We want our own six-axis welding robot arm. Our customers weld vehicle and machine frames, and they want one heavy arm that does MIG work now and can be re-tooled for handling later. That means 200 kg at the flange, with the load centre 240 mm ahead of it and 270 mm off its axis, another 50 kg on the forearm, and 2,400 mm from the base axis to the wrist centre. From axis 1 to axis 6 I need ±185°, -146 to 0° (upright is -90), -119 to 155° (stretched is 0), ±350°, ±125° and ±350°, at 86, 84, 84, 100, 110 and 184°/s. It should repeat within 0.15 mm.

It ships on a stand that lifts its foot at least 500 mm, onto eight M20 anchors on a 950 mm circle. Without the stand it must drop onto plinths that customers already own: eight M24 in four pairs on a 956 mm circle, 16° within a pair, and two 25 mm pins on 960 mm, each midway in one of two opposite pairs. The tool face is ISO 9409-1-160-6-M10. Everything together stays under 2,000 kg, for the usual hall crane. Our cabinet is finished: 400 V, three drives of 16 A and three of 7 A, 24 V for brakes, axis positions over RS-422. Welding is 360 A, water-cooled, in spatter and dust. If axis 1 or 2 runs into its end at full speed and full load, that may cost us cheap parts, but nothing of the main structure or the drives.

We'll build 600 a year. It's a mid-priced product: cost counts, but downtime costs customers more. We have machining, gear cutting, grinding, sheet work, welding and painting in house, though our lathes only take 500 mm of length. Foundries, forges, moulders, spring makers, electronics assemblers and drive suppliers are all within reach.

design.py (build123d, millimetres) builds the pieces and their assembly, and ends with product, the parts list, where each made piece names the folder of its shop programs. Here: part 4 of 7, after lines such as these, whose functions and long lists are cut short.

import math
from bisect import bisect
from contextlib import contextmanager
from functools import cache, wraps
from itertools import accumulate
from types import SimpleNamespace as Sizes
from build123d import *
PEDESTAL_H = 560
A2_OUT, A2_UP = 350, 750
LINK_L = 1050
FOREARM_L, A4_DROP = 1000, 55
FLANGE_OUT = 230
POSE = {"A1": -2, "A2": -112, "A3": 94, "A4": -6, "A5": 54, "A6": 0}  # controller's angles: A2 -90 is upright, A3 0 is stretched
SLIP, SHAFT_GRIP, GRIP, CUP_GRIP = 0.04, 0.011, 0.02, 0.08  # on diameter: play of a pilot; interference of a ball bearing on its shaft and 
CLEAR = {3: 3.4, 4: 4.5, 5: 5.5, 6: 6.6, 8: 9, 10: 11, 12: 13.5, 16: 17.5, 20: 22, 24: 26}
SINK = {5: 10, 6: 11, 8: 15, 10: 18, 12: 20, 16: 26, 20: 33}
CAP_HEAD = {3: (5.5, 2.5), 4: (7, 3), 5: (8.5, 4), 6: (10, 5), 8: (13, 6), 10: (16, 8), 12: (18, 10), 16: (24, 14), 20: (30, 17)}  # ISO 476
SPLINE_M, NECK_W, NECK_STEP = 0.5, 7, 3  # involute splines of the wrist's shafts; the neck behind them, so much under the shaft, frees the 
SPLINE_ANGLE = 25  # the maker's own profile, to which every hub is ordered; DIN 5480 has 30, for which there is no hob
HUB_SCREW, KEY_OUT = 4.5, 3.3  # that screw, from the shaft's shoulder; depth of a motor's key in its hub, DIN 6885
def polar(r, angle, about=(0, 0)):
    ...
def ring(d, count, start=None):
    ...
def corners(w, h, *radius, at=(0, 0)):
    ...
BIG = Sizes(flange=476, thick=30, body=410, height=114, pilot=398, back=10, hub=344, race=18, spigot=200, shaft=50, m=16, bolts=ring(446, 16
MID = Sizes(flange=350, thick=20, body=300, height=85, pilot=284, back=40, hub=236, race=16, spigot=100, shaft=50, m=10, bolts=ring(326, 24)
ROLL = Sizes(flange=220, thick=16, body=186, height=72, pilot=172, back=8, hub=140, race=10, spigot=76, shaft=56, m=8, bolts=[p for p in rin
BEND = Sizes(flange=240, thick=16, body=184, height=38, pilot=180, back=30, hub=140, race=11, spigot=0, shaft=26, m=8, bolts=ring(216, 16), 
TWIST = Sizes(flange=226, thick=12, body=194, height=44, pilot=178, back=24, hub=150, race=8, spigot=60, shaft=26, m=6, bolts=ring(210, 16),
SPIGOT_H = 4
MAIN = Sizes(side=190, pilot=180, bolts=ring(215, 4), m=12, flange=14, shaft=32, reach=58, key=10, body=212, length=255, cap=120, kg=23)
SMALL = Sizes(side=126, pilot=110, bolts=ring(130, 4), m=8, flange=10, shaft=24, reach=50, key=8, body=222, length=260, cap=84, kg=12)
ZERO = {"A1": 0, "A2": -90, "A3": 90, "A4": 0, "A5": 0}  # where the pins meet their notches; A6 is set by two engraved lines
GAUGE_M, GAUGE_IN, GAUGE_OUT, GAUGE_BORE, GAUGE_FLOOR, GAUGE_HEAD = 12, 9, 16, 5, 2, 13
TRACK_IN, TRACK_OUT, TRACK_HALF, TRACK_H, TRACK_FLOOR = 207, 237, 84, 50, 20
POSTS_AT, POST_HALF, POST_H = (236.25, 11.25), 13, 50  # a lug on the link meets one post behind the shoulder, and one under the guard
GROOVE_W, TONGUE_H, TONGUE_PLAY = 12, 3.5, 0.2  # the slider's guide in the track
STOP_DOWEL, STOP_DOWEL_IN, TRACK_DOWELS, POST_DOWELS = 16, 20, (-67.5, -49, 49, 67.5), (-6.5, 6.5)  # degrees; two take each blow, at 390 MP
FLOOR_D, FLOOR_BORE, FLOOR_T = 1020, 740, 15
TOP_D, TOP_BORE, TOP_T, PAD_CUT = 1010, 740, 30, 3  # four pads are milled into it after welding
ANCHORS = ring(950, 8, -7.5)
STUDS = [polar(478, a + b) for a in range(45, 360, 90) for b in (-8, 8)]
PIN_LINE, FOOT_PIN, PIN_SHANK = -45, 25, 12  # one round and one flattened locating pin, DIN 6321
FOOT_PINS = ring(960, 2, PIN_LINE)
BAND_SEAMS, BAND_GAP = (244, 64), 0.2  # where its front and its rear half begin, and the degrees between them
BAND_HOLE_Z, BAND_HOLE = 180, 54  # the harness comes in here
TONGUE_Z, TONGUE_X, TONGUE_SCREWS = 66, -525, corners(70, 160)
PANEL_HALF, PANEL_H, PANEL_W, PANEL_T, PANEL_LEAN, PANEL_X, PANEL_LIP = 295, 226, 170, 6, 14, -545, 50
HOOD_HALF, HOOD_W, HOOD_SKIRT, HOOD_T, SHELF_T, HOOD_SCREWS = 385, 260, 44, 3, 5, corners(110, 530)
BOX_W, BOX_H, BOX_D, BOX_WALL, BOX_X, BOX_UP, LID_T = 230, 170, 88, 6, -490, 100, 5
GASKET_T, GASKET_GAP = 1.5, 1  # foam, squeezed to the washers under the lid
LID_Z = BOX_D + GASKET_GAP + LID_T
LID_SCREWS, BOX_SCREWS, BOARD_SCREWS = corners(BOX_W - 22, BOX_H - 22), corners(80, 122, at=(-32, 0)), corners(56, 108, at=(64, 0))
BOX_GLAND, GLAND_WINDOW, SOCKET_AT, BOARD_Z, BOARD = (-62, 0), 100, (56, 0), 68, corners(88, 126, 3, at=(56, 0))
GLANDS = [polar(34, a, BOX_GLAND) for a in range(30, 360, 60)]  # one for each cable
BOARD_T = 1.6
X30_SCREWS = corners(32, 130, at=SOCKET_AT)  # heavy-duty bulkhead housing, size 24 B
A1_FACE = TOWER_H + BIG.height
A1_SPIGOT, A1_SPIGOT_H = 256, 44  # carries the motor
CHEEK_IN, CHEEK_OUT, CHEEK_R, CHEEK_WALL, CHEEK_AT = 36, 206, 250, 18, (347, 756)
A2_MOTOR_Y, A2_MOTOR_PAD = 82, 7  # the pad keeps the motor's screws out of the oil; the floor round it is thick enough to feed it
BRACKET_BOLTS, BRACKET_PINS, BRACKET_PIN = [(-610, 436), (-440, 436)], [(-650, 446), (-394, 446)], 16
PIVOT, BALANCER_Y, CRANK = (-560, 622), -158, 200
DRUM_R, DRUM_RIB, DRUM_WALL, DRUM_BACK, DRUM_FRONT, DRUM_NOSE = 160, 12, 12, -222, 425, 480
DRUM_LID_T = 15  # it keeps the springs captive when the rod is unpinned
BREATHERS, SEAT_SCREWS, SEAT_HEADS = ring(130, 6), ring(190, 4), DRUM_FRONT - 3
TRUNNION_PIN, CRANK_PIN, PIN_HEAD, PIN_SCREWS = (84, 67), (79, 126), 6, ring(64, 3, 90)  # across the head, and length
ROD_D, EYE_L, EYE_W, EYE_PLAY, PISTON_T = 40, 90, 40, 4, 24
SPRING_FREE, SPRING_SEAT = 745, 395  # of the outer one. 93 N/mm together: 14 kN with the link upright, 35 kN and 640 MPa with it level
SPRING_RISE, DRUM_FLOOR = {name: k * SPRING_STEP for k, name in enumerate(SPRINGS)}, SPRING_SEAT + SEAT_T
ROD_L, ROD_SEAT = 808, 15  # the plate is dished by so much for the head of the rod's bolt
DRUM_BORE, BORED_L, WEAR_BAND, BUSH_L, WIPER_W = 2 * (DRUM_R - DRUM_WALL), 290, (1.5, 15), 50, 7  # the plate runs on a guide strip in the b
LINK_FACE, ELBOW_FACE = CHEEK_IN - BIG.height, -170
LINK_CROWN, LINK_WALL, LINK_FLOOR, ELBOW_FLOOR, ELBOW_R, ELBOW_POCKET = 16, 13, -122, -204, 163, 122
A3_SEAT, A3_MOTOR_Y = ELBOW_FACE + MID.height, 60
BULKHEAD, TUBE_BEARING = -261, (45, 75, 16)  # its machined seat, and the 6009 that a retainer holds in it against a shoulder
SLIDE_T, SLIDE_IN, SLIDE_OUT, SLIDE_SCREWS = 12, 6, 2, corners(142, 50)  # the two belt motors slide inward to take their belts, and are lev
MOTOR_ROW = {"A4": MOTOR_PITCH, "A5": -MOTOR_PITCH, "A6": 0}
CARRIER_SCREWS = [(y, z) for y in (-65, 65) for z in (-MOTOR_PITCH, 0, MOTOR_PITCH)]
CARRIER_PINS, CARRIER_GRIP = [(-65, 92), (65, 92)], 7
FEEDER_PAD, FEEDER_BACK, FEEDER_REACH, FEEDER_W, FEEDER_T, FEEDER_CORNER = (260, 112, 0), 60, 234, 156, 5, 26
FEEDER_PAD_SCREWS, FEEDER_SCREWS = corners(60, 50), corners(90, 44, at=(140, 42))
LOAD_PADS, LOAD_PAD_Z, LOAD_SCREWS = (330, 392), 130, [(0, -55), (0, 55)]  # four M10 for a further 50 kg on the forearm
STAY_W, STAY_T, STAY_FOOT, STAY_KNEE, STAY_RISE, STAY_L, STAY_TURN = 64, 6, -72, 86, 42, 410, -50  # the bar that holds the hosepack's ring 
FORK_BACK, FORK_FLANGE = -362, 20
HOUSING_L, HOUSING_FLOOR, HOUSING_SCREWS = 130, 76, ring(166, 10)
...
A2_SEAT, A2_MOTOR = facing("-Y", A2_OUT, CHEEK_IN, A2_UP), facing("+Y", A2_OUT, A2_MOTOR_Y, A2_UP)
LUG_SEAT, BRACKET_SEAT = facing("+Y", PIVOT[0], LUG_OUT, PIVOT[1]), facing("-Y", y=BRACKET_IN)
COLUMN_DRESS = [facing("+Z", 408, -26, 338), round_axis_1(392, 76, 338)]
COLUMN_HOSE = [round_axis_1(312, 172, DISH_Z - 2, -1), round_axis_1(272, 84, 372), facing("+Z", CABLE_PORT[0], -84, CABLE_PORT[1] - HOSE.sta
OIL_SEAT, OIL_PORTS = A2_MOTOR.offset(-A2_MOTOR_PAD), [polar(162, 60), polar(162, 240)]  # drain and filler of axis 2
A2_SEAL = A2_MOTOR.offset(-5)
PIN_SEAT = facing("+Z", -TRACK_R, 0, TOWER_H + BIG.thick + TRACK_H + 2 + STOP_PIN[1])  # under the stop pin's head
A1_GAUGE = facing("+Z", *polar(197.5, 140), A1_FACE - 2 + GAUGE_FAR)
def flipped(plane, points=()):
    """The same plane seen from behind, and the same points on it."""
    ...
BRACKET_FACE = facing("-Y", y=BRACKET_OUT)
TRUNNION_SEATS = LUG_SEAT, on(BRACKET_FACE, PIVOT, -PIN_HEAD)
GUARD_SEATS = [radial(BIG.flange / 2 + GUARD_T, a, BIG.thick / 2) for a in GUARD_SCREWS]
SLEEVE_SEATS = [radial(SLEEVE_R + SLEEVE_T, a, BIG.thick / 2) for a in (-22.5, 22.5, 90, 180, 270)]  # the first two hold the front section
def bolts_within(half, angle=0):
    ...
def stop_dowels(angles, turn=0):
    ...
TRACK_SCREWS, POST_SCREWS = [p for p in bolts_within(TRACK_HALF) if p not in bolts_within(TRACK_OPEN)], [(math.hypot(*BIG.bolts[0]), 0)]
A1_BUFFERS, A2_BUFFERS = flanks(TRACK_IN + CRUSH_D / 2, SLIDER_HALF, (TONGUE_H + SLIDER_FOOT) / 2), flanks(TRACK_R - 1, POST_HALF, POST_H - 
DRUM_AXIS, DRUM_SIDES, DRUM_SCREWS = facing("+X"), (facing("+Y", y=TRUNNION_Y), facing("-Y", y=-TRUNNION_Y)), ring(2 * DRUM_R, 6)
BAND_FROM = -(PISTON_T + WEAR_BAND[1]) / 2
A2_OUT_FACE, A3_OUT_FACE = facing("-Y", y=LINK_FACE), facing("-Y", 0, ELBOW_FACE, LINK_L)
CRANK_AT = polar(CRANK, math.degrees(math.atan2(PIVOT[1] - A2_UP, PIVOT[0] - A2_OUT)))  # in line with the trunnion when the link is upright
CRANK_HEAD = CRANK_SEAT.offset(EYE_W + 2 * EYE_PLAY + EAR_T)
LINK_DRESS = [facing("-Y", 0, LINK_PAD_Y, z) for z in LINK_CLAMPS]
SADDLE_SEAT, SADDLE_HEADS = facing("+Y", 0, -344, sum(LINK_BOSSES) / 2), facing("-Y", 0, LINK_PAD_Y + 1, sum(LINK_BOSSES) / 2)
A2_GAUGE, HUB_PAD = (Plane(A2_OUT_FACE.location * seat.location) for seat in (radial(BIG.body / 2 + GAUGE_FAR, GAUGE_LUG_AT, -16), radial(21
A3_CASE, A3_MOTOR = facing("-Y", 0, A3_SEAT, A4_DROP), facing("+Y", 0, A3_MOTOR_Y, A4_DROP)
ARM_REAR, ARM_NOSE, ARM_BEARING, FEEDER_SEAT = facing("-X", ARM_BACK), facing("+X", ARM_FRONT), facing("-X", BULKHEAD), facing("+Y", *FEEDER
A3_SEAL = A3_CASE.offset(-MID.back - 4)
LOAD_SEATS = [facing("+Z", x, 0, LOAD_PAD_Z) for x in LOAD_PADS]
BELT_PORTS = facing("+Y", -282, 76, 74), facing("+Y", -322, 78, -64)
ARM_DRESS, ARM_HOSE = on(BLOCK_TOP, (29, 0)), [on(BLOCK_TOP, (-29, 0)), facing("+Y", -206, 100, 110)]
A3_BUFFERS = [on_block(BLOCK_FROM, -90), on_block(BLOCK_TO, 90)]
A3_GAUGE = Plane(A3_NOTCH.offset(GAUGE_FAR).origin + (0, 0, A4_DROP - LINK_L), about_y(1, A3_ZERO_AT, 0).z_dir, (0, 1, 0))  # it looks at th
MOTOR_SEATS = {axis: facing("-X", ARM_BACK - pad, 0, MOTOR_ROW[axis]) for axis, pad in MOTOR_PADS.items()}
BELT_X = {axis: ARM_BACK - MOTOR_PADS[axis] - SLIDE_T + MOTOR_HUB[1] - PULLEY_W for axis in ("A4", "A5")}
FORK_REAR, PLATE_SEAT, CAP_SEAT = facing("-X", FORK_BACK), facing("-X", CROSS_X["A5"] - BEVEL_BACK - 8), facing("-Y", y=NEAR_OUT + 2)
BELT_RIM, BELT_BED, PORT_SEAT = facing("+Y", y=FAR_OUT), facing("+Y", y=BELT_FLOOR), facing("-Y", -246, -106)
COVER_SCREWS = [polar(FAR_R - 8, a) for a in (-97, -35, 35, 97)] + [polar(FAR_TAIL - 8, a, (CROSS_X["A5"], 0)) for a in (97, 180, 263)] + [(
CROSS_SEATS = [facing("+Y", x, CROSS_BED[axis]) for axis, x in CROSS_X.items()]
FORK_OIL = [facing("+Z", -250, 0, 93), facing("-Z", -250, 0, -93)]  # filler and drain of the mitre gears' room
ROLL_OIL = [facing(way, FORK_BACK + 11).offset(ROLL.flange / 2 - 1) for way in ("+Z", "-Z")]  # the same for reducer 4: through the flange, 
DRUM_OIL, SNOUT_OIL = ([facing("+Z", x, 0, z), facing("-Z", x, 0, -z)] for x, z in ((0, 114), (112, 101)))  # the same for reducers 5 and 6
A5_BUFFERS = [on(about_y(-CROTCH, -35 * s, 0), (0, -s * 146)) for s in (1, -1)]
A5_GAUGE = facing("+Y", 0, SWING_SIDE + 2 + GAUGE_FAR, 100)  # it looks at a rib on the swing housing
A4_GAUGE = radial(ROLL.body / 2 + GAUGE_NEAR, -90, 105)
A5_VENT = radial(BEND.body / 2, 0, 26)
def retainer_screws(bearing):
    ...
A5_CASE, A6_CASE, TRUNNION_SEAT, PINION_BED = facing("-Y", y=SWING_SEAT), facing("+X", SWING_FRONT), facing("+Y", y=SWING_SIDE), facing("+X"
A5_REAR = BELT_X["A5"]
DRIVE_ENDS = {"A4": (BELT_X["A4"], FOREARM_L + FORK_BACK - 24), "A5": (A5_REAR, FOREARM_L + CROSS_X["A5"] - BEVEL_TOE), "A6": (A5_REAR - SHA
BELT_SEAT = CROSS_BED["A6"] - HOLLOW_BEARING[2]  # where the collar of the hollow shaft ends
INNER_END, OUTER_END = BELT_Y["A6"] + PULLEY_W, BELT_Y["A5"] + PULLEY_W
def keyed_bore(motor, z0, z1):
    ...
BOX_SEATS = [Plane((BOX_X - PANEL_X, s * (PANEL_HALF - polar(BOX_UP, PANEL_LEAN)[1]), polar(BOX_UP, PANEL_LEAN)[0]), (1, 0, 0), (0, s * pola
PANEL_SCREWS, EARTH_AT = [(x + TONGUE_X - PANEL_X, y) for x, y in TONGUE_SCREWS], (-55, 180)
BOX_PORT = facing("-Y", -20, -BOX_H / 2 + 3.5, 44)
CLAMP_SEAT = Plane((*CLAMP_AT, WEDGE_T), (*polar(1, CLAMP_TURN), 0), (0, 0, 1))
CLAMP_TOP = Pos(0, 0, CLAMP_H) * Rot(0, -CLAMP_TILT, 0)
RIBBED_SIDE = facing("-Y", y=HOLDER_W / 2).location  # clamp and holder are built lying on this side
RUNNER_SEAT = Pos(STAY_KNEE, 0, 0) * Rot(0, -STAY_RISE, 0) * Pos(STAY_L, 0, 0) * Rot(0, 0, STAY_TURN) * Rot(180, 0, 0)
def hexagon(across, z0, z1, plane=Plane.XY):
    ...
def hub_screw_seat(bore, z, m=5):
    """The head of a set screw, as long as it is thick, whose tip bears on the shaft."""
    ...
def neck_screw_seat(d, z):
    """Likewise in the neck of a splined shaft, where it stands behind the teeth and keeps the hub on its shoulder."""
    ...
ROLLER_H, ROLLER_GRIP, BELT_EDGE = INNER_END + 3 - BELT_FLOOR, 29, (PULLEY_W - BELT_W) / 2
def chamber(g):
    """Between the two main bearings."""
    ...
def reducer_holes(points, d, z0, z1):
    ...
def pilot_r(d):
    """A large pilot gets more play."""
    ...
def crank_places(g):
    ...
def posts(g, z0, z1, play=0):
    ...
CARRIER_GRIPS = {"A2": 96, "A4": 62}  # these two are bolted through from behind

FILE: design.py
def make_reducer_carrier(g, axis):
    low, high = chamber(g)
    r, lip, rear, bore = g.hub / 2, (g.hub + g.race) / 2, 1 - g.back, g.shaft / 2 + 0.03
    spigot, rise = ((A1_SPIGOT, A1_SPIGOT_H) if axis == "A1" else (g.spigot, SPIGOT_H))
    with BuildPart() as carrier:
        add(spun([(0, rear), (lip, rear), (lip, rear + 4), (r, rear + 4), (r, g.height - 10), (lip, g.height - 10), (lip, g.height), (0, g.height)]))
        if spigot:
            join(spun([(0, g.height), (pilot_r(spigot), g.height), (pilot_r(spigot), g.height + rise, 1), (0, g.height + rise)]))
        cut(disc(2 * bore, rear, g.height + rise if axis in ("A1", "A4") else high + 0.5))
        if g in (BIG, MID):
            cut(disc(g.hub + 2, low, high).cut(*posts(g, low, high)), *reducer_holes(crank_places(g)[1], 24.04, low - 14, high + 14))
        else:
            cut(disc(g.shaft + 8, high - 12.1, high - 3.9))
        if axis in CARRIER_GRIPS:
            cut(*reducer_holes(g.out, CLEAR[g.out_m], rear, g.height), *reducer_holes(g.out, SINK[g.out_m], rear, g.height - CARRIER_GRIPS[axis]))
        else:
            cut(*reducer_holes(g.out, g.out_m, g.height - 2.2 * g.out_m, g.height))
        cut(*reducer_holes([g.dowel], g.pin, g.height - max(g.pin, 10) - 1, g.height))
        if axis == "A1":
            cut(disc(MAIN.pilot, g.height + rise - 5, g.height + rise), *reducer_holes(MAIN.bolts, MAIN.m, g.height + rise - 26, g.height + rise))
            oil_port(A1_FILLER, g.height + rise - high, spot=False)
    return carrier.part


def make_main_bearing(g):
    with BuildPart() as bearing:
        add(disc(g.hub + 2 * g.race, 0, 11.96, bore=g.hub + 0.06))
    return bearing.part


def main_bearing_places(g):
    return [Pos(0, 0, 5.04 - g.back), Pos(0, 0, chamber(g)[1])]


def make_output_seal(g):
    """As it is before it is squeezed into the case."""
    with BuildPart() as seal:
        add(disc(g.hub + 2.14 * g.race, g.height - 9, g.height - 3, bore=g.hub + g.race))
    return seal.part


def make_cycloid_disc(g):
    with BuildPart() as wheel:
        with BuildSketch():
            Circle(g.hub / 2 + 6)
            Circle(g.shaft / 2 + 3, mode=Mode.SUBTRACT)
            with PolarLocations(g.hub / 2 + 14, 39):
                Circle(11, mode=Mode.SUBTRACT)
            with Locations(*crank_places(g)[1]):
                Circle(18.02, mode=Mode.SUBTRACT)
        extrude(amount=22)
        cut(*posts(g, 0, 22, 2))
    return wheel.part


def disc_places(g):
    return [Pos(1.5, 0, chamber(g)[0] + 1), Pos(-1.5, 0, chamber(g)[1] - 23)]


def make_crank(g):
    low, high = chamber(g)
    planet = 2 * math.hypot(*crank_places(g)[1][0]) - g.shaft - 0.6
    with BuildPart() as crank:
        add([disc(24, low - 14, high + 14), disc(planet, low + 24, high - 24), *(place * disc(36, 0, 22) for place in disc_places(g))])
    return crank.part


def make_input_gear(g, tail, bore, deep):
    """Keyed or splined on the shaft that comes in from z = tail. On the main axes a screw draws it onto the motor, with which it comes out; at the wrist it stays in the reducer."""
    low, high = chamber(g)
    main = g in (BIG, MID)
    with BuildPart() as gear:
        add(disc(g.shaft, tail, high - 24 if main else high))
        if main:
            chamfer(gear.edges().sort_by(Axis.Z)[-1], 1)
            cut(disc(CLEAR[MAIN.m], tail, high), disc(SINK[MAIN.m], tail + deep + DRAW_GRIP, high))
        else:
            join(disc(g.shaft + 6, high - 12, high - 4))
        cut(*(keyed_bore(MAIN, tail, tail + deep) if main else splined_bore(bore, tail, min(tail + deep, high))))
        if g is ROLL:
            join(disc(g.shaft, tail, tail + 5.5, bore=SHAFT_TUBES["A4"][1]))  # its shaft comes from the other side and stops here
    return gear.part


# ---------------------------------------------------------------- servo motors, bought whole
def motor_sockets(m):
    """The mouths of the power and the resolver socket."""
    return facing("+X", m.side / 2 + 16, 0, m.body - 24), facing("+X", m.cap / 2 + 20, 0, m.length - 20)


def motor_bays(m):
    """Stator bore and air gap; where the stack, the brake and the resolver begin and end."""
    return m.side - 24, m.side // 2, (40, m.body - 72), (m.body - 62, m.body - 26), (m.body + 4, m.length - 10)


def make_motor_housing(m):
    bore, _, stack, brake, resolver = motor_bays(m)
    half, flat = m.side / 2 - 2, math.hypot(*m.bolts[0]) - CAP_HEAD[m.m][0] / 2 - 2
    with BuildPart() as housing:
        add([prism(corners(m.side, m.side, m.side / 9), Plane.XY, m.flange), disc(2 * pilot_r(m.pilot), -3.5, 0)])
        join(prism(corners(2 * half, 2 * half), Plane.XY, m.body) & prism(ring(2 * flat * math.sqrt(2), 4, 0), Plane.XY, m.body))
        cap = prism(corners(m.cap, m.cap, m.cap / 4), Plane.XY.offset(m.body), m.length - m.body)
        join(cap.fillet(6, cap.faces().sort_by(Axis.Z)[-1].edges()))
        cut(*(prism(corners(m.side, m.side), Plane.XY.offset(z), 2) - prism(corners(2 * half - 3, 2 * half - 3), Plane.XY.offset(z), 2) for z in (stack[0], stack[1] + 4)))  # seams of the end shields
        join(*(disc(d, -24, 0, mouth) for d, mouth in zip((27, 21), motor_sockets(m))))
        cut(disc(bore, 24, m.body - 22), disc(m.shaft + 0.2, -4, m.body + 6), disc(m.cap - 20, *resolver), *(disc(m.shaft + 30, z, z + 14) for z in motor_bearings(m)))
        cut(*reducer_holes(m.bolts, CLEAR[m.m], 0, m.flange))
        if m is SMALL:
            cut(disc(m.shaft + 20, -4, 2), disc(m.shaft + 6.2, 2, 10))
    return housing.part


def motor_bearings(m):
    return 10, m.body - 22


def make_motor_rotor(m):
    _, gap, stack, _, resolver = motor_bays(m)
    with BuildPart() as rotor:
        add([disc(m.shaft, -m.reach, resolver[1] - 2), disc(m.shaft + 8, 24.04, m.body - 22.04), disc(gap - 1.5, *stack)])
        join(prism(corners(m.reach - 12, m.key - SLIP, m.key / 2 - 0.1), key_seat(m.shaft, -m.reach / 2 - 4).offset(-3), 6))
        cut(disc(m.m, -m.reach, 2.3 * m.m - m.reach))  # centre hole, DIN 332 D
        if m is SMALL:
            join(disc(m.shaft + 6, 0, 24.04))  # the shoulder lies in the flange's plane, IEC 60072
    return rotor.part


def make_motor_part(m, which):
    bore, gap, stack, brake, resolver = motor_bays(m)
    with BuildPart() as part:
        add({"stator": disc(bore, *stack, bore=gap), "brake": disc(bore, *brake, bore=m.shaft + 9), "resolver": disc(m.cap - 20, *resolver, bore=m.shaft + 1)}[which])
    return part.part


# ---------------------------------------------------------------- welding units, bought whole
def along(a, b):
    return Plane(a, z_dir=Vector(*b) - Vector(*a))


def make_collision_sensor():
    with BuildPart() as sensor:
        add(spun([(0, 0), (SENSOR_D / 2 + 4, 0), (SENSOR_D / 2 + 4, 8, 2), (SENSOR_D / 2, 9), (SENSOR_D / 2 - 5, SENSOR_H, 3), (0, SENSOR_H)]))
        cut(*reducer_holes(SENSOR_SCREWS, 6, 0, 13), *reducer_holes(WEDGE_SCREWS, 6, SENSOR_H - 13, SENSOR_H))
    return sensor.part


DRIVE_AXIS = Pos(HOLDER_L + DRIVE_W / 2, HOLDER_W / 2 - HOLDER_CHEEK[1] - DRIVE_W / 2)
DRIVE_SEAT, DRIVE_HOLES = flipped(Plane(DRIVE_AXIS.inverse() * RIBBED_SIDE).offset(HOLDER_CHEEK[1]), DRIVE_SCREWS)
TORCH_PORT, TORCH_SIGNAL = Plane(BOOT_WAY[-1], (-BOOT_OUT[1], BOOT_OUT[0], 0), BOOT_OUT), facing("-X", -DRIVE_W / 2, -12, 8)
BOOT_FLANGE, NECK_COLLAR = corners(46, 46, 12), (24, DRIVE_NUT - 14, DRIVE_NUT - 10)  # caught between the halves of the case, and under the union nut
SENSOR_PORT = Plane((*polar(SENSOR_D / 2 - 1.5, 0), 18), z_dir=(*polar(1, 0), 0))


def make_torch_drive():
    """The push-pull wire drive: its case, the lid over its rolls, and the nut that holds the neck."""
    half, collar = DRIVE_W / 2, DRIVE_NUT - 22
    with BuildPart() as drive:
        shell = prism([(-half, -half, 16), (half, -half, 16), (half, half, 16), (-half, half, 8)], Plane.XY.offset(DRIVE_REAR), collar - DRIVE_REAR)
        add(shell.fillet(6, shell.faces().sort_by(Axis.Z)[0].edges()))
        join(spun([(0, collar), (half - 1, collar), (half - 1, DRIVE_NUT - 6, 4), (21, DRIVE_NUT - 4), (20, DRIVE_NUT + 12, 3), (0, DRIVE_NUT + 12)]))
        join(prism(corners(18, 76, 5), facing("+X", half - 1, 0, 30), 4))
        cut(hexagon(17, DRIVE_NUT - 10, DRIVE_NUT + 13), disc(44, DRIVE_REAR, BOOT_WAY[0][2]), *(disc(6, -15, 0, on(DRIVE_SEAT, p)) for p in DRIVE_HOLES))
        cut(prism(BOOT_FLANGE, Plane(BOOT_WAY[0]), -4), disc(*NECK_COLLAR))
    return drive.part


def make_torch_boot():
    path, bore = Edge.make_spline([Vector(*p) for p in BOOT_WAY], [Vector(0, 0, -1), TORCH_PORT.z_dir]), BOOT_BORE / 2
    with BuildPart() as boot:
        add(Solid.sweep(Face(Wire.make_circle(19, Plane(path @ 0, z_dir=path % 0))), Wire([path])))
        join(prism(BOOT_FLANGE, Plane(BOOT_WAY[0]), -4))
        for k in range(BOOT_RIBS):
            along_it, r = 0.16 + 0.07 * k, 26 - k / 2
            join(spun([(0, -2.5), (r, -2.5, 1.5), (r, 2.5, 1.5), (0, 2.5)], Plane(path @ along_it, z_dir=path % along_it)))
        join(spun([(0, -BOOT_DEEP - 5), (bore + 6, -BOOT_DEEP - 5), (bore + 2 * BOOT_LIP + 2, BOOT_LIP, 9), (bore - 0.3, BOOT_LIP, BOOT_LIP), (bore - 0.3, -2), (0, -2)], TORCH_PORT))
        cut(disc(BOOT_BORE, -BOOT_DEEP, 2 * BOOT_LIP, TORCH_PORT), DRIVE.inverse() * TOOL * disc(TOOL_D + 2, -TOOL_T, ADAPTER_T + 1))  # the bell is relieved for the adapter
        cut(DRIVE.inverse() * WEDGE_AT * prism(inset(WEDGE, -1), Plane.XY.offset(-1), WEDGE_T))  # and for the wedge
    return boot.part


def make_torch_neck():
    socket, out = Plane.XY.offset(DRIVE_NUT), along(TORCH_NOZZLE, TORCH_TIP)
    path = Edge.make_spline([socket.offset(26).origin, Vector(*TORCH_BEND), out.origin], [socket.z_dir, out.z_dir])
    with BuildPart() as neck:
        add(Solid.sweep(Face(Wire.make_circle(7.5, socket.offset(26))), Wire([path])))
        join(spun([(0, 12), (12, 12), (9, 30), (0, 30)], socket), hexagon(17, -10, 13, socket), disc(*NECK_COLLAR))
        join(spun([(0, -4), (9, -4), (11, 4), (11, 44), (7.5, 69), (6, 69), (6, 48), (3, 48), (2, 68), (0, 68)], out))  # gas nozzle and contact tip
    return neck.part


# The feeder's parts are built in its bracket's frame
FEEDER_FLOOR = Plane.XY.offset(FEEDER_T)
FEED_MOTOR, FEED_GEAR, FEEDER_H = on(FEEDER_FLOOR, (134, -26)), on(FEEDER_FLOOR, (146, 22)), 44
FEEDER_OUTLET = (-0.3, 0.45, -0.85)
FEEDER_PORTS = {"torch": Plane((130, 194, 0), z_dir=FEEDER_OUTLET), "purge": Plane((124, 219, 15), z_dir=FEEDER_OUTLET), "wire": facing("-Z", 112, 132, -22), "control": facing("+Y", 96, 184, 24), "current": facing("+Y", 176, 178, 26),
                "gas": facing("+Y", 206, -10, 50), "flow": facing("+Y", 240, 32, 38), "return": Plane((294, 96, 16), z_dir=(0.5, 0.87, 0))}
FEEDER_UNIONS, FEED_TIES = [facing("+X", 189, -60, 50), facing("+X", 189, -36, 31)], [on(FEED_MOTOR, p, 14) for p in ring(72, 4, 10)]
UNION_THREAD, TIE_THREAD, ENCODER_SPIGOT = (10, 8), (5, 10), (40, 76, 82)


def stub(m, length, seat):
    return disc(m, -length, 0, seat)


def make_wire_feeder():
    """Its die-cast drive plate: gear case, motor flange, valve block, the lid over the four rolls and their two pressure knobs."""
    front = FEEDER_FLOOR.offset(FEEDER_H)
    with BuildPart() as feeder:
        add(prism([(76, -20, 14), (184, -20, 14), (196, 170, 14), (76, 170, 14)], FEEDER_FLOOR, FEEDER_H))
        fillet(feeder.faces().sort_by(Axis.Z)[-1].edges(), 6)
        join(spun([(0, 0), (54, 0), (54, 14, 3), (0, 14)], FEED_MOTOR), spun([(0, 0), (40, 0), (40, 56, 3), (33, 56), (33, 62, 3), (0, 62)], FEED_GEAR))
        join(prism([(156, -76, 6), (184, -76, 4), (184, -10), (156, -10)], FEEDER_FLOOR, 58), prism(corners(92, 66, 10, at=(136, 104)), front, 8, 10))
        for x in (112, 160):
            join(spun([(0, 0), (6, 0), (6, 14), (13, 14, 2), (13, 30, 3), (0, 30)], on(front, (x, 92))))
        join(*(disc(d, -deep, 0, FEEDER_PORTS[port]) for port, d, deep in (("torch", 44, 60), ("purge", 18, 40), ("wire", 30, 34), ("control", 27, 34), ("current", 30, 34))))
        join(*(disc(22, -6, 0, union) for union in FEEDER_UNIONS))
        cut(disc(92 + SLIP, 14, 70, FEED_MOTOR), *(disc(6, 0, 14, on(FEEDER_FLOOR, p)) for p in FEEDER_SCREWS))
        cut(*(stub(*UNION_THREAD, union) for union in FEEDER_UNIONS), *(stub(*TIE_THREAD, tie) for tie in FEED_TIES))
    return feeder.part


def make_feed_motor():
    with BuildPart() as motor:
        add(spun([(0, 14), (46, 14), (46, 62), (44, 62), (44, 65), (46, 65), (46, 76, 6), (0, 76)], FEED_MOTOR))
        join(disc(*ENCODER_SPIGOT, FEED_MOTOR))
        for tie in FEED_TIES:  # its tie screws also hold it on the flange
            join(spun([(0, 61), (4.5, 61), (4.5, 66, 2), (0, 66)], tie), stub(*TIE_THREAD, tie))
            cut(hexagon(4, 63, 66, tie))
    return motor.part


def make_feed_encoder():
    with BuildPart() as encoder:
        add(spun([(0, 76), (30, 76), (29, 96, 3), (8, 96), (7, 95), (0, 95)], FEED_MOTOR))
        cut(disc(*ENCODER_SPIGOT, FEED_MOTOR))
    return encoder.part


def pipe(*points):
    """A brass pipe with a cast elbow at each corner."""
    join(*(disc(13, 0, (Vector(b) - Vector(a)).length, along(a, b)) for a, b in zip(points, points[1:])), *(spun([(0, -9), (10, -9, 6), (10, 9, 6), (0, 9)], Plane(p)) for p in points[1:-1]))


def make_feeder_fitting(water):
    """An elbow for the gas, or a fork for the two water hoses, each with its union nuts."""
    union, ports = FEEDER_UNIONS[water], [FEEDER_PORTS[line] for line in (("flow", "return") if water else ("gas",))]
    with BuildPart() as fitting:
        add([hexagon(19, 0, 6, union), stub(*UNION_THREAD, union)])
        if water:
            pipe(union.origin, union.offset(33).origin, ports[0].offset(-40).origin, ports[0].origin)
            pipe(ports[0].offset(-40).origin, ports[1].offset(-34).origin, ports[1].origin)
        else:
            pipe(union.origin, union.offset(17).origin, ports[0].origin)
        for port in ports:
            join(hexagon(19, -22, -10, port), disc(18, -10, 0, port))
    return fitting.part


# ---------------------------------------------------------------- where everything stands
def at(frame, plane=Plane.XY, points=((0, 0),), height=0):
    return [frame * on(plane, p, height).location for p in points]


def beside_pilot(frame, point, height, down=False):
    """A diamond pin, with its x along the radius."""
    return [frame * Pos(*point, height) * Rot(0, 0, math.degrees(math.atan2(*point[::-1]))) * Rot(180 * down, 0, 0)]


def each(frame, planes, points=((0, 0),), height=0):
    return [place for plane in planes for place in at(frame, plane, points, height)]


def across(x=0):
    return Plane((x, 0, 0), (0, 0, 1), (0, 1, 0)).location


def up(z):
    return Pos(0, 0, z)


FLIP = Rot(180, 0, 0)
BASE = up(PEDESTAL_H) * Rot(0, 0, -90 - POSE["A1"])
COLUMN = BASE * Rot(0, 0, POSE["A1"])
LINK = COLUMN * Pos(A2_OUT, 0, A2_UP) * Rot(0, POSE["A2"] + 90, 0)
ARM = LINK * up(LINK_L) * Rot(0, POSE["A3"] - 90, 0) * up(-A4_DROP)
FORK = ARM * Pos(FOREARM_L, 0, 0) * Rot(POSE["A4"], 0, 0)
SWING = FORK * Rot(0, POSE["A5"], 0)
TOOL = SWING * Rot(POSE["A6"], 0, 0) * facing("+X", FLANGE_OUT).location
FLOOR, PANEL = BASE * up(-PEDESTAL_H), BASE * Pos(PANEL_X, 0, TONGUE_Z)
BOXES, HOOD = each(PANEL, BOX_SEATS), PANEL * up(PANEL_H + PANEL_T)
CRANK_NOW = (COLUMN.inverse() * LINK * Pos(CRANK_AT[0], 0, CRANK_AT[1])).position - Vector(PIVOT[0], 0, PIVOT[1])
DRUM = COLUMN * Pos(PIVOT[0], BALANCER_Y, PIVOT[1]) * Rot(0, -math.degrees(math.atan2(CRANK_NOW.Z, CRANK_NOW.X)), 0)
ROD_BACK = CRANK_NOW.length - EYE_L - ROD_L - ROD_SEAT
ROD, SPRING_FITTED = DRUM * facing("+X", ROD_BACK).location, SPRING_SEAT - ROD_BACK
CASE = {"A1": BASE * A1_SEAT.location, "A2": COLUMN * A2_SEAT.location, "A3": ARM * A3_CASE.location, "A4": FORK * FORK_REAR.location, "A5": SWING * A5_CASE.location, "A6": SWING * A6_CASE.location}
HUB = {"A1": COLUMN * A1_SEAT.location, "A2": LINK * A2_OUT_FACE.offset(-BIG.height).location, "A3": LINK * A3_OUT_FACE.offset(-MID.height).location,
       "A4": ARM * Pos(FOREARM_L, 0, 0) * FORK_REAR.location, "A5": FORK * A5_CASE.location, "A6": TOOL * up(-TOOL_T - TWIST.height)}
MOTOR = {"A1": COLUMN * up(A1_FACE + A1_SPIGOT_H) * Rot(0, 0, 90), "A2": COLUMN * A2_MOTOR.location * Rot(0, 0, 180), "A3": ARM * A3_MOTOR.location * Rot(0, 0, 180), **{axis: ARM * seat.offset(SLIDE_T * (axis in BELT_X)).location for axis, seat in MOTOR_SEATS.items()}}
SHAFT, HOLLOW, PINION = FORK * facing("+X", -FOREARM_L).location, SWING * across() * Rot(0, 0, 90), SWING * facing("+X").location * Rot(0, 0, -90)
THROUGH, COUPLING = FORK * across(), SHAFT * up(DRIVE_ENDS["A6"][0] + COUPLING_HUB - COUPLING_L)
COLLARS, TUBE_COLLAR = [SHAFT * up(DRIVE_ENDS["A5"][1] + 4 + SLIP), THROUGH * up(BEVEL_TOE - 16 - SLIP)], SHAFT * up(FOREARM_L + CROSS_X["A5"] - BEVEL_BACK - 29)
CROSS = {axis: FORK * across(x) for axis, x in CROSS_X.items()}
CROSS_BEARINGS = [CROSS[axis] * up(z) for axis, bed in CROSS_BED.items() for z in (BEVEL_BACK, bed - CROSS_BEARING[2])]
PINION_BEARINGS = [PINION * up(z) for z in (BEVEL_BACK, BELT_FLOOR - PINION_BEARING[2])]
REAR_PULLEY = {axis: SHAFT * up(DRIVE_ENDS[axis][0]) for axis in BELT_X}
MOTOR_PULLEYS, CROSS_PULLEYS = [MOTOR[axis] * up(-MOTOR_HUB[1]) for axis in BELT_X], [CROSS[axis] * up(y) for axis, y in BELT_Y.items()]

BEVELS, HOLLOW_BEVELS = [CROSS["A5"] * FLIP, CROSS["A6"] * FLIP, PINION * FLIP, SHAFT * up(FOREARM_L + CROSS_X["A6"])], [SHAFT * up(FOREARM_L + CROSS_X["A5"]), HOLLOW * FLIP]
WEDGE_AT, FEEDER = TOOL * up(ADAPTER_T + SENSOR_H), ARM * facing("+X", *FEEDER_PAD).offset(-FEEDER_BACK).location
STAY = ARM * LOAD_SEATS[1].location * Rot(0, 0, 90)
HOLDER = WEDGE_AT * CLAMP_SEAT.location * CLAMP_TOP
DRIVE = HOLDER * DRIVE_AXIS
A1_TAIL, A2_TAIL, A3_TAIL = -36, CHEEK_IN - A2_MOTOR_Y, A3_SEAT - A3_MOTOR_Y  # the motors' flanges, seen from their reducers
ROLLER_SEATS = [FORK * on(BELT_BED, p, BELT_Y[axis] - BELT_Y["A6"]).location * Rot(0, 0, turn - 180) for axis, p, turn in zip(ROLLERS, ROLLER_SCREWS, ROLLER_TURNS)]
TRACK, POSTS = CASE["A1"] * up(BIG.thick), [CASE["A2"] * up(BIG.thick) * Rot(0, 0, post) for post in POSTS_AT]
SLIDER = TRACK * up(TRACK_FLOOR - TONGUE_H)
GAUGES = dict(zip(ZERO, (frame * seat.location for frame, seat in ((COLUMN, A1_GAUGE), (LINK, A2_GAUGE), (ARM, A3_GAUGE), (ARM * ARM_NOSE.location, A4_GAUGE), (FORK, A5_GAUGE)))))
GAUGE_PINS = dict(zip(ZERO, ("Long gauge pin-1", "Long gauge pin-2", "Long gauge pin-3", "Short gauge pin-1", "Long gauge pin-4")))
GAUGE_ON = dict(zip(ZERO, ("column", "link", "arm", "arm", "fork")))
HOSE_SEATS = at(BASE, BASE_CLAMP) + each(COLUMN, COLUMN_HOSE) + each(ARM, ARM_HOSE)
DRESS_SEATS = each(COLUMN, COLUMN_DRESS[::-1]) + each(LINK, LINK_DRESS) + at(ARM, ARM_DRESS)

AT = {
    "Floor flange": [FLOOR],
    "Pedestal tube": [FLOOR * up(FLOOR_T) * Rot(0, 0, 150)],
    "Top flange": [BASE * up(PAD_CUT - TOP_T)],
    "Anchor": at(FLOOR, points=ANCHORS, height=80),
    "Anchor washer": at(FLOOR, points=ANCHORS, height=FLOOR_T),
    "Anchor nut": at(FLOOR, points=ANCHORS, height=FLOOR_T + 3),
    "Foot stud": at(BASE, points=STUDS, height=74),
    "Foot pin": at(BASE, points=FOOT_PINS[:1]),
    "Flattened foot pin": [BASE * Pos(*FOOT_PINS[1]) * Rot(0, 0, PIN_LINE)],
    "Base": [BASE],
    "Foot washer": at(BASE, FOOT_TOP, STUDS),
    "Foot nut": at(BASE, FOOT_TOP, STUDS, 4),
    "Front band": [BASE],
    "Rear band": [BASE],
    "Band grommet": at(BASE, on_band(180, BAND_HOLE_Z)),
    "Band screw": [place for seam in BAND_SEAMS for place in each(BASE, band_seats(seam))],
    "Connector panel": [PANEL * Rot(0, 0, 90)],
    "Panel screw": at(BASE, TONGUE, TONGUE_SCREWS, PANEL_T),
    "Earth screw": at(PANEL, *flipped(Plane.XY, [EARTH_AT])),
    "Earth washer": [PANEL * Pos(*EARTH_AT, PANEL_T + z) for z in (6.8, 8.4)],
    "Earth nut": [PANEL * Pos(*EARTH_AT, PANEL_T + z) for z in (0, 10)],
    "Junction box": BOXES,
    "Box screw": each(PANEL, BOX_SEATS, BOX_SCREWS, 8),
    "Resolver gland": at(BOXES[0], *flipped(Plane.XY, GLANDS)),
    "Main motor gland": at(BOXES[1], *flipped(Plane.XY, GLANDS[:3])),
    "Wrist motor gland": at(BOXES[1], *flipped(Plane.XY, GLANDS[3:])),
    "Resolver board": [BOXES[0] * up(BOARD_Z)],
    "Board screw": at(BOXES[0], points=BOARD_SCREWS, height=BOARD_Z + BOARD_T),
    "Lid gasket": [box * up(BOX_D - (GASKET_T - GASKET_GAP) / 2) for box in BOXES],
    "Lid washer": each(PANEL, BOX_SEATS, LID_SCREWS, BOX_D),
    "Data lid": [BOXES[0] * up(BOX_D + GASKET_GAP)],
    "Power lid": [BOXES[1] * up(BOX_D + GASKET_GAP)],
    "Lid screw": each(PANEL, BOX_SEATS, LID_SCREWS, LID_Z),
    "Motor socket": [BOXES[1] * up(LID_Z)],
    "Socket screw": at(BOXES[1], points=X30_SCREWS, height=LID_Z + 5),
    "Data socket": at(BOXES[0], BOX_PORT),
    "Blind plug": at(BOXES[1], BOX_PORT) + each(ARM, BELT_PORTS),
    "Panel hood": [HOOD * Rot(0, 0, 90)],
    "Hose shelf": [HOOD * up(HOOD_T)],
    "Hood screw": at(HOOD, points=HOOD_SCREWS[2:], height=HOOD_T),
    "Shelf screw": at(HOOD, points=HOOD_SCREWS[:2], height=HOOD_T + SHELF_T),
    "A1 reducer case": [CASE["A1"]],
    "A1 reducer carrier": [HUB["A1"]],
    "A1 main bearing": [CASE["A1"] * place for place in main_bearing_places(BIG)],
    "A1 output seal": [CASE["A1"]],
    "A1 cycloid disc": [HUB["A1"] * place for place in disc_places(BIG)],
    "A1 crank": at(HUB["A1"], points=crank_places(BIG)[1]),
    "A1 input gear": [MOTOR["A1"] * FLIP * up(-A1_TAIL)],
    "A1 pilot seal": [CASE["A1"] * up(-4)],
    "A1 case screw": at(TRACK, points=[p for p in BIG.bolts if p not in TRACK_SCREWS]),
    "A1 hub screw": at(COLUMN, HUB_SEAT, BIG.out),
    "A1 dowel": beside_pilot(HUB["A1"], BIG.dowel, BIG.height + 16, down=True),
    "A1 motor": [MOTOR["A1"]],
    "A1 stator": [MOTOR["A1"]],
    "A1 brake": [MOTOR["A1"]],
    "A1 resolver": [MOTOR["A1"]],
    "A1 rotor": [MOTOR["A1"]],
    "A1 draw screw": at(MOTOR["A1"], facing("-Z", z=-MAIN.reach), height=DRAW_GRIP),
    "A1 motor screw": at(MOTOR["A1"], points=MAIN.bolts, height=MAIN.flange),
    "A2 reducer case": [CASE["A2"]],
    "A2 reducer carrier": [HUB["A2"]],
    "A2 main bearing": [CASE["A2"] * place for place in main_bearing_places(BIG)],
    "A2 output seal": [CASE["A2"]],
    "A2 cycloid disc": [HUB["A2"] * place for place in disc_places(BIG)],
    "A2 crank": at(HUB["A2"], points=crank_places(BIG)[1]),
    "A2 input gear": [MOTOR["A2"] * FLIP * up(-A2_TAIL)],
    "A2 pilot seal": [CASE["A2"] * up(-4)],
    "A2 case screw": at(CASE["A2"], points=[p for p in BIG.bolts if not any(p in bolts_within(POST_HALF, post) for post in POSTS_AT)], height=BIG.thick),
    "A2 hub screw": at(HUB["A2"], *flipped(Plane.XY.offset(BIG.height - CARRIER_GRIPS["A2"]), BIG.out)),
    "A2 dowel": beside_pilot(HUB["A2"], BIG.dowel, BIG.height + 16, down=True),
    "A2 motor": [MOTOR["A2"]],
    "A2 stator": [MOTOR["A2"]],
    "A2 brake": [MOTOR["A2"]],
    "A2 resolver": [MOTOR["A2"]],
    "A2 rotor": [MOTOR["A2"]],
    "A2 draw screw": at(MOTOR["A2"], facing("-Z", z=-MAIN.reach), height=DRAW_GRIP),
    "A2 motor screw": at(MOTOR["A2"], points=MAIN.bolts, height=MAIN.flange),
    "A3 reducer case": [CASE["A3"]],
    "A3 reducer carrier": [HUB["A3"]],
    "A3 main bearing": [CASE["A3"] * place for place in main_bearing_places(MID)],
    "A3 output seal": [CASE["A3"]],
    "A3 cycloid disc": [HUB["A3"] * place for place in disc_places(MID)],
    "A3 crank": at(HUB["A3"], points=crank_places(MID)[1]),
    "A3 input gear": [MOTOR["A3"] * FLIP * up(-A3_TAIL)],
    "A3 pilot seal": [CASE["A3"] * up(-4)],
    "A3 case screw": at(CASE["A3"], points=MID.bolts, height=MID.thick),
    "A3 hub screw": at(LINK, A3_OUT_FACE, MID.out, ELBOW_FACE - ELBOW_FLOOR - 2),
    "A3 dowel": beside_pilot(HUB["A3"], MID.dowel, MID.height + 12, down=True),
    "A3 motor": [MOTOR["A3"]],
    "A3 stator": [MOTOR["A3"]],
    "A3 brake": [MOTOR["A3"]],
    "A3 resolver": [MOTOR["A3"]],
    "A3 rotor": [MOTOR["A3"]],
    "A3 draw screw": at(MOTOR["A3"], facing("-Z", z=-MAIN.reach), height=DRAW_GRIP),
    "A3 motor screw": at(MOTOR["A3"], points=MAIN.bolts, height=MAIN.flange),
    "A4 reducer case": [CASE["A4"]],
    "A4 reducer carrier": [HUB["A4"]],
    "A4 main bearing": [CASE["A4"] * place for place in main_bearing_places(ROLL)],
    "A4 output seal": [CASE["A4"]],
    "A4 input gear": [CASE["A4"]],
    "A4 pilot seal": [CASE["A4"] * up(-4)],
    "A4 case screw": at(FORK, *flipped(FORK_REAR.offset(-FORK_FLANGE), ROLL.bolts)),
    "A4 hub screw": at(ARM, ARM_NOSE, ROLL.out, HOUSING_FLOOR + CARRIER_GRIPS["A4"]),
    "A4 dowel": beside_pilot(HUB["A4"], ROLL.dowel, ROLL.height + 10, down=True),
    "A4 motor": [MOTOR["A4"]],
    "A4 stator": [MOTOR["A4"]],
    "A4 brake": [MOTOR["A4"]],
    "A4 resolver": [MOTOR["A4"]],
    "A4 rotor": [MOTOR["A4"]],
    "A4 motor screw": at(MOTOR["A4"], points=SMALL.bolts, height=SMALL.flange),
    "A5 reducer case": [CASE["A5"]],
    "A5 reducer carrier": [HUB["A5"]],
    "A5 main bearing": [CASE["A5"] * place for place in main_bearing_places(BEND)],
    "A5 output seal": [CASE["A5"]],
    "A5 input gear": [THROUGH * FLIP * up(-SWING_SEAT)],
    "A5 pilot seal": [CASE["A5"] * up(-4)],
    "A5 case screw": at(CASE["A5"], points=BEND.bolts, height=BEND.thick),
    "A5 vent plug": at(CASE["A5"], A5_VENT),
    "A5 hub screw": at(FORK, CAP_SEAT, BEND.out, -11),
    "A5 dowel": at(HUB["A5"], points=[BEND.dowel], height=BEND.height - 16),
    "A5 motor": [MOTOR["A5"]],
    "A5 stator": [MOTOR["A5"]],
    "A5 brake": [MOTOR["A5"]],
    "A5 resolver": [MOTOR["A5"]],
    "A5 rotor": [MOTOR["A5"]],
    "A5 motor screw": at(MOTOR["A5"], points=SMALL.bolts, height=SMALL.flange),
    "A6 reducer case": [CASE["A6"]],
    "A6 reducer carrier": [HUB["A6"]],
    "A6 main bearing": [CASE["A6"] * place for place in main_bearing_places(TWIST)],
    "A6 output seal": [CASE["A6"]],
    "A6 input gear": [PINION * up(SWING_FRONT)],
    "A6 pilot seal": [CASE["A6"] * up(-4)],
    "A6 case screw": at(CASE["A6"], points=TWIST.bolts, height=TWIST.thick),
    "A6 hub screw": at(TOOL, points=TWIST.out, height=-9),
    "A6 dowel": beside_pilot(HUB["A6"], TWIST.dowel, TWIST.height - 10),
    "A6 motor": [MOTOR["A6"]],
    "A6 stator": [MOTOR["A6"]],
    "A6 brake": [MOTOR["A6"]],
    "A6 resolver": [MOTOR["A6"]],
    "A6 rotor": [MOTOR["A6"] * Rot(0, 0, -POSE["A4"])],
    "A6 motor screw": at(MOTOR["A6"], points=SMALL.bolts, height=SMALL.flange),
    "Cable guide": [CASE["A1"]],
    "Front guide": [CASE["A1"]],
    "Cable guide screw": each(CASE["A1"], SLEEVE_SEATS),
    "Stop track": [TRACK],
    "Stop track screw": at(TRACK, points=TRACK_SCREWS, height=TRACK_H - BIG.m),
    "Track dowel": at(TRACK, points=stop_dowels(TRACK_DOWELS), height=-STOP_DOWEL_IN),
    "Stop slider": [SLIDER],
    "A1 buffer": each(SLIDER, A1_BUFFERS),
    "Stop pin": at(COLUMN, PIN_SEAT),
    "Stop post": POSTS,
    "Stop post screw": [place for post in POSTS for place in at(post, points=POST_SCREWS, height=POST_H - BIG.m)],
    "Post dowel": [place for post in POSTS for place in at(post, points=stop_dowels(POST_DOWELS), height=-STOP_DOWEL_IN)],
    "A2 buffer": [post * seat.location for post, seat in zip(POSTS, A2_BUFFERS)],
    "Column": [COLUMN],
    "Oil plug": at(COLUMN, OIL_SEAT, OIL_PORTS) + at(BASE, A1_DRAIN) + at(HUB["A1"], A1_FILLER),
    "A2 input seal": at(COLUMN, A2_SEAL, height=-12),
    "Shoulder guard": [CASE["A2"]],
    "Guard screw": each(CASE["A2"], GUARD_SEATS),
    "Balancer bracket": [COLUMN],
    "Bracket pin": at(COLUMN, BRACKET_SEAT, BRACKET_PINS, -20),
    "Bracket bolt": at(COLUMN, BRACKET_FACE, BRACKET_BOLTS, -2),
    "Trunnion pin": each(COLUMN, TRUNNION_SEATS),
    "Balancer drum": [DRUM],
    "Trunnion bush": each(DRUM, DRUM_SIDES),
    "Rod bush": at(DRUM, DRUM_AXIS, height=DRUM_NOSE - WIPER_W - BUSH_L),
    "Rod wiper": at(DRUM, DRUM_AXIS, height=DRUM_NOSE - WIPER_W),
    "Drum lid": at(DRUM, facing("-X", DRUM_BACK)),
    "Drum screw": at(DRUM, facing("-X", DRUM_BACK), DRUM_SCREWS, DRUM_LID_T),
    "Outer spring": [ROD * up(SPRING_RISE["Outer spring"])],
    "Middle spring": [ROD * up(SPRING_RISE["Middle spring"])],
    "Inner spring": [ROD * up(SPRING_RISE["Inner spring"])],
    "Balancer rod": [ROD * up(ROD_SEAT)],
    "Spring plate": [ROD],
    "Guide strip": [ROD * up(BAND_FROM)],
    "Spring seat": at(DRUM, facing("-X", SPRING_SEAT)),
    "Seat screw": at(DRUM, facing("+X", SEAT_HEADS), SEAT_SCREWS),
    "Rod bolt": [ROD * up(ROD_SEAT - PISTON_T) * FLIP],
    "Rod end": [DRUM * Pos(CRANK_NOW.length, 0, 0)],
    "Link arm": [LINK],
    "Crank pin": at(LINK, CRANK_HEAD),
    "Pin screw": each(COLUMN, TRUNNION_SEATS, PIN_SCREWS, PIN_HEAD) + at(LINK, CRANK_HEAD, PIN_SCREWS, PIN_HEAD),
    "Arm": [ARM],
    "A3 input seal": at(ARM, A3_SEAL, height=-8),
    "A3 buffer": each(ARM, A3_BUFFERS),
    "Motor carrier": [ARM],
    "Carrier pin": at(ARM, flipped(ARM_REAR)[0], CARRIER_PINS, -10),
    "Carrier screw": at(ARM, ARM_REAR, CARRIER_SCREWS, CARRIER_GRIP),
    "Motor slide": [ARM * MOTOR_SEATS[axis].location * Rot(0, 0, turn) for axis, turn in zip(BELT_X, (180, 0))],
    "Slide screw": each(ARM, [MOTOR_SEATS[axis] for axis in BELT_X], SLIDE_SCREWS, SLIDE_T),
    "Wrist housing": at(ARM, ARM_NOSE),
    "Housing screw": at(ARM, ARM_NOSE, HOUSING_SCREWS, HOUSING_FLOOR - 16),
    "A4 drive shaft": [SHAFT],
    "A4 rear spline": [SHAFT],
    "A4 front spline": [SHAFT],
    "A5 drive shaft": [SHAFT],
    "A5 rear spline": [SHAFT],
    "A5 front spline": [SHAFT],
    "A6 drive shaft": [SHAFT],
    "A6 rear spline": [SHAFT],
    "A6 front spline": [SHAFT],
    "Tube bearing outer": [SHAFT * up(BULKHEAD)],
    "Tube bearing inner": [SHAFT * up(BULKHEAD)],
    "Hollow shaft bearing outer": [SHAFT * up(FOREARM_L + CROSS_X["A5"] - BEVEL_BACK - 13), HOLLOW * up(BEVEL_BACK)],
    "Hollow shaft bearing inner": [SHAFT * up(FOREARM_L + CROSS_X["A5"] - BEVEL_BACK - 13), HOLLOW * up(BEVEL_BACK)],
    "Belt bearing outer": [HOLLOW * up(BELT_SEAT + (BELT_RACE[1] - BELT_BEARING[2]) / 2)],
    "Belt bearing inner": [HOLLOW * up(BELT_SEAT)],
    "Support ring": [HOLLOW * up(BELT_SEAT + BELT_RACE[1] + k * BELT_SHIM[2]) for k in range(2)],
    "Pinion bearing outer": PINION_BEARINGS,
    "Pinion bearing inner": PINION_BEARINGS,
    "Cross bearing outer": CROSS_BEARINGS,
    "Cross bearing inner": CROSS_BEARINGS,
    "Large needle bearing": [SHAFT * up(DRIVE_ENDS["A4"][0])],
    "Small needle bearing": [HOLLOW * up(INNER_END - SEALED_W)],
    "Rear needle bearing": [SHAFT * up(A5_REAR)],
    "Front needle bearing": [SHAFT * up(DRIVE_ENDS["A5"][1] - CUP_W)],
    "Nose bearing": [SHAFT * up(FOREARM_L + NOSE_SEAT)],
    "Thrust bearing": [SHAFT * up(DRIVE_ENDS["A5"][1] + SLIP), THROUGH * up(BEVEL_TOE - 4 - SLIP), THROUGH * up(INNER_END + SLIP)],
    "Steady bearing": [SHAFT * up(A5_REAR + STEADY_AT - SEALED_W)],
    "A4 input seal": at(ARM, ARM_NOSE, height=A4_SEAL),
    "Tube seal": [SHAFT * up(DRIVE_ENDS["A4"][1] - 5)],
    "Inner shaft seal": [SHAFT * up(DRIVE_ENDS["A5"][1] - CUP_W - 3), HOLLOW * up(BEVEL_TOE + 1)],
    "Cross shaft seal": [CROSS[axis] * up(bed - CROSS_BEARING[2] - 10) for axis, bed in CROSS_BED.items()],
    "Hollow shaft seal": [HOLLOW * up(BELT_SEAT + (BELT_RACE[1] - BELT_BEARING[2]) / 2 - BELT_SEAL_W)],
    "Wrist oil plug": each(FORK, FORK_OIL) + each(SWING, DRUM_OIL + SNOUT_OIL),
    "A4 oil plug": each(FORK, ROLL_OIL),
    "Shaft collar": COLLARS,
    "Shaft collar screw": [hub * hub_screw_seat(15, 6, 6).location for hub in COLLARS],
    "Tube collar": [TUBE_COLLAR],
    "Tube collar screw": [hub * hub_screw_seat(30, 8, 8).location for hub in [TUBE_COLLAR]],
    "A4 shaft pulley": [REAR_PULLEY["A4"]],
    "A4 shaft pulley screw": at(REAR_PULLEY["A4"], neck_screw_seat(45, REAR_SCREW)),
    "A5 shaft pulley": [REAR_PULLEY["A5"]],
    "A5 shaft pulley screw": at(REAR_PULLEY["A5"], neck_screw_seat(30, REAR_SCREW)),
    "Motor pulley": MOTOR_PULLEYS,
    "Pulley washer": [hub * FLIP for hub in MOTOR_PULLEYS],
    "Motor pulley screw": [hub * FLIP * up(END_WASHER[2]) for hub in MOTOR_PULLEYS],
    "Motor belt": [ARM * Plane((x + BELT_EDGE, 0, 0), (0, 0, -MOTOR_ROW[axis]), (1, 0, 0)).location for axis, x in BELT_X.items()],
    "A6 coupling": [COUPLING],
    "A6 coupling screw": at(COUPLING, neck_screw_seat(15, COUPLING_SCREW)),
    "Fork": [FORK],
    "Bearing plate": at(FORK, PLATE_SEAT),
    "Plate screw": at(FORK, PLATE_SEAT, PLATE_SCREWS, 8),
    "End cap": at(FORK, PORT_SEAT),
    "Long bevel shaft": [CROSS["A5"]],
    "Short bevel shaft": [CROSS["A6"]],
    "Pinion shaft": [PINION],
    "Hollow bevel shaft": [HOLLOW],
    "A5 input shaft": [THROUGH],
    "Bevel gear": BEVELS,
    "Bevel gear screw": [hub * neck_screw_seat(15, BEVEL_SCREW).location for hub in BEVELS],
    "Hollow bevel gear": HOLLOW_BEVELS,
    "Hollow bevel gear screw": [hub * neck_screw_seat(30, BEVEL_SCREW).location for hub in HOLLOW_BEVELS],
    "Cross pulley": CROSS_PULLEYS,
    "Cross pulley screw": [hub * neck_screw_seat(15, HUB_SCREW).location for hub in CROSS_PULLEYS],
    "A5 input pulley": [THROUGH * up(BELT_Y["A5"] + 2 * SLIP)],
    "A5 input pulley screw": at(THROUGH * up(BELT_Y["A5"] + 2 * SLIP), neck_screw_seat(15, HUB_SCREW)),
    "Hollow pulley": [HOLLOW * up(BELT_Y["A6"])],
    "Hollow pulley screw": at(HOLLOW * up(BELT_Y["A6"]), neck_screw_seat(30, HUB_SCREW)),
    "A5 belt": at(FORK, facing("+Y", y=BELT_Y["A5"] + BELT_EDGE)),
    "A6 belt": at(FORK, facing("+Y", y=BELT_Y["A6"] + BELT_EDGE)),
    "Roller stud": ROLLER_SEATS,
    "Roller sleeve": ROLLER_SEATS,
    "Roller spacer": at(FORK, BELT_BED, ROLLER_SCREWS[:1]),
    "A5 roller screw": [ROLLER_SEATS[0] * up(ROLLER_GRIP)],
    "A6 roller screw": [ROLLER_SEATS[1] * up(ROLLER_GRIP)],
    "Retainer": at(SWING, PINION_BED),
    "Cross retainer": each(FORK, CROSS_SEATS),

    "Tube retainer": at(ARM, ARM_BEARING),
    "Retainer screw": each(FORK, CROSS_SEATS, retainer_screws(CROSS_BEARING), 3) + at(SWING, PINION_BED, retainer_screws(PINION_BEARING), 3) + at(ARM, ARM_BEARING, retainer_screws(TUBE_BEARING), 3),
    "Belt cover": [FORK],
    "Cover screw": at(FORK, BELT_RIM, COVER_SCREWS, COVER_GRIP),
    "Wrist cap": at(FORK, CAP_SEAT),
    "Cap screw": at(FORK, CAP_SEAT, CAP_SCREWS, 3),
    "A5 buffer": each(FORK, A5_BUFFERS),
    "Swing housing": [SWING],
    "Trunnion bearing outer": [HOLLOW * up(BELT_FLOOR - 13)],
    "Trunnion bearing inner": [HOLLOW * up(BELT_FLOOR - 13)],
    "Trunnion": at(SWING, facing("+Y")),
    "Trunnion screw": at(SWING, BELT_BED, TRUNNION_SCREWS, -2),
    "Tool flange": [TOOL],
    "Gauge cartridge": list(GAUGES.values()),
    "Long gauge pin": [place for axis, place in GAUGES.items() if axis != "A4"],
    "Short gauge pin": [GAUGES["A4"]],
    "Gauge spring": [place * up(GAUGE_FLOOR) for place in GAUGES.values()],
    "Gauge clip": [place * up(-GAUGE_IN - 0.7) for place in GAUGES.values()],
    "Tool pin": at(TOOL, points=[TOOL_PIN], height=-10),
    "Torch adapter": [TOOL],
    "Adapter screw": at(TOOL, points=TOOL_SCREWS, height=ADAPTER_T - 10),
    "Collision mount": [TOOL * up(ADAPTER_T)],
    "Mount screw": at(TOOL, facing("-Z", z=1), SENSOR_SCREWS),
    "Torch wedge": [WEDGE_AT],
    "Wedge screw": at(WEDGE_AT, points=WEDGE_SCREWS, height=WEDGE_T - 7),
    "Torch clamp": [WEDGE_AT * CLAMP_SEAT.location * RIBBED_SIDE],
    "Torch clamp screw": at(WEDGE_AT, CLAMP_SEAT, CLAMP_SCREWS, CLAMP_GRIP),
    "Torch holder": [HOLDER * RIBBED_SIDE],
    "Holder screw": at(HOLDER, points=HOLDER_SCREWS, height=HOLDER_EYE_H),
    "Torch drive": [DRIVE],
    "Torch boot": [DRIVE],
    "Torch neck": [DRIVE],
    "Drive screw": at(HOLDER * RIBBED_SIDE, *flipped(Plane.XY, DRIVE_SCREWS), -6),
    "Hose stay": [STAY],
    "Stay screw": at(ARM, LOAD_SEATS[1], LOAD_SCREWS, STAY_T),
    "Hose ring": [STAY * RUNNER_SEAT],
    "Hose ring screw": at(STAY * RUNNER_SEAT * FLIP, points=RUNNER.screws, height=STAY_T),
    "Feeder bracket": [FEEDER],
    "Feeder bracket screw": at(ARM, FEEDER_SEAT, FEEDER_PAD_SCREWS, FEEDER_T),
    "Wire feeder": [FEEDER],
    "Feed motor": [FEEDER],
    "Feed encoder": [FEEDER],
    "Gas fitting": [FEEDER],
    "Water fitting": [FEEDER],
    "Feeder screw": at(FEEDER, *flipped(Plane.XY, FEEDER_SCREWS)),
    "Trunk clamp": HOSE_SEATS[:3:2],
    "Trunk clamp screw": [place for seat in HOSE_SEATS[:3:2] for place in at(seat, points=TRUNK.screws, height=CLAMP_FOOT)],
    "Swivel clamp": HOSE_SEATS[1:2],
    "Swivel clamp screw": [place for seat in HOSE_SEATS[1:2] for place in at(seat, points=SWIVEL.screws, height=CLAMP_FOOT)],
    "Hose clamp": HOSE_SEATS[3:4],
    "Hose clamp screw": [place for seat in HOSE_SEATS[3:4] for place in at(seat, points=HOSE.screws, height=CLAMP_FOOT)],
    "Elbow clamp": HOSE_SEATS[4:5],
    "Elbow clamp screw": [place for seat in HOSE_SEATS[4:5] for place in at(seat, points=ELBOW.screws, height=CLAMP_FOOT)],
    "Loom clamp": HOSE_SEATS[5:],
    "Loom clamp screw": [place for seat in HOSE_SEATS[5:] for place in at(seat, points=LOOM.screws, height=CLAMP_FOOT)],
    "Dress clamp": DRESS_SEATS[:3],
    "Dress clamp screw": [place for seat in DRESS_SEATS[:3] for place in at(seat, points=DRESS.screws, height=CLAMP_FOOT)],
    "Guide clamp": DRESS_SEATS[3:4],
    "Guide clamp screw": [place for seat in DRESS_SEATS[3:4] for place in at(seat, points=GUIDE.screws, height=CLAMP_FOOT)],
    "Tall clamp": DRESS_SEATS[4:],
    "Tall clamp screw": [place for seat in DRESS_SEATS[4:] for place in at(seat, points=MAST.screws, height=CLAMP_FOOT)],
    "Hose saddle": at(LINK, SADDLE_SEAT),
    "Saddle screw": at(LINK, SADDLE_HEADS, SADDLE.screws),
}


# ---------------------------------------------------------------- words for the product
ORANGE, BLACK, BLACK_STEEL, PLASTIC, BELT = "#e8622a paint", "#26282a paint", "blackened steel", "#232527 plastic", "#b9a66b plastic"
IRON, CAST_ALU, ALU, SHEET_ALU, MILD, ALLOY, GROUND = "ductile iron", "aluminium A356", "aluminium 6061-T6", "aluminium 5052-H32", "mild steel S235", "alloy steel 42CrMo4", "hardened shaft steel"
# The foundry delivers every A356 casting as T6: solution-treated at 535 C, quenched and aged, yield 180 MPa.
STRONG, SOFT_ALU = "structural steel S355", "aluminium 1050-H14"
TORCH = "push-pull MIG robot torch, water-cooled, 360 A, with its wire drive"
WIRE_FEEDER = "robot wire feeder, four rolls, 42 V 4 A, 0.5 to 22 m/min"
REDUCER = {"A1": BIG, "A2": BIG, "A3": MID, "A4": ROLL, "A5": BEND, "A6": TWIST}
# With 200 kg at the rated load centre (240 ahead of the flange, 270 off its axis) and 50 kg on the forearm, the worst pose asks
# 4,690 N m of A2 after the balancer, 3,900 of A3, 1,100 of A4 and A5, and 540 of A6. The main gearing passes 85%, the wrist's 80%.
# Rated is what a drive holds without end: for A2, 26 x 256 x 0.85 = 5,660 N m, a fifth over its load. Moves at full speed last a second or two and draw on the peak.
RATING = {"A1": (4600, 9600, 86), "A2": (5600, 9800, 84), "A3": (4400, 7800, 84), "A4": (1300, 3000, 100), "A5": (1200, 2800, 110), "A6": (700, 1700, 184)}  # rated and peak N m, degrees a second
MAIN_AXES = ("A1", "A2", "A3")


def made(folder, material, finish, **more):
    return {"folder": folder, "material": material, "finish": finish, **more}


def bought(what, material, finish, **more):
    return {"bought": what, "material": material, "finish": finish, **more}


def diamond_pin(d, length, grams):
    return bought(f"hardened straight locating pin {d} x {length}, with a round shank and a diamond head", "steel", "steel", grams=grams)


def standard(what, finish=BLACK_STEEL):
    return {"bought": what, "finish": finish}


def splined_for(d):
    return f"bore wire-cut to the maker's plug gauge: involute spline, module {SPLINE_M}, z {spline_teeth(d)}, {SPLINE_ANGLE} degree flanks, slide fit"
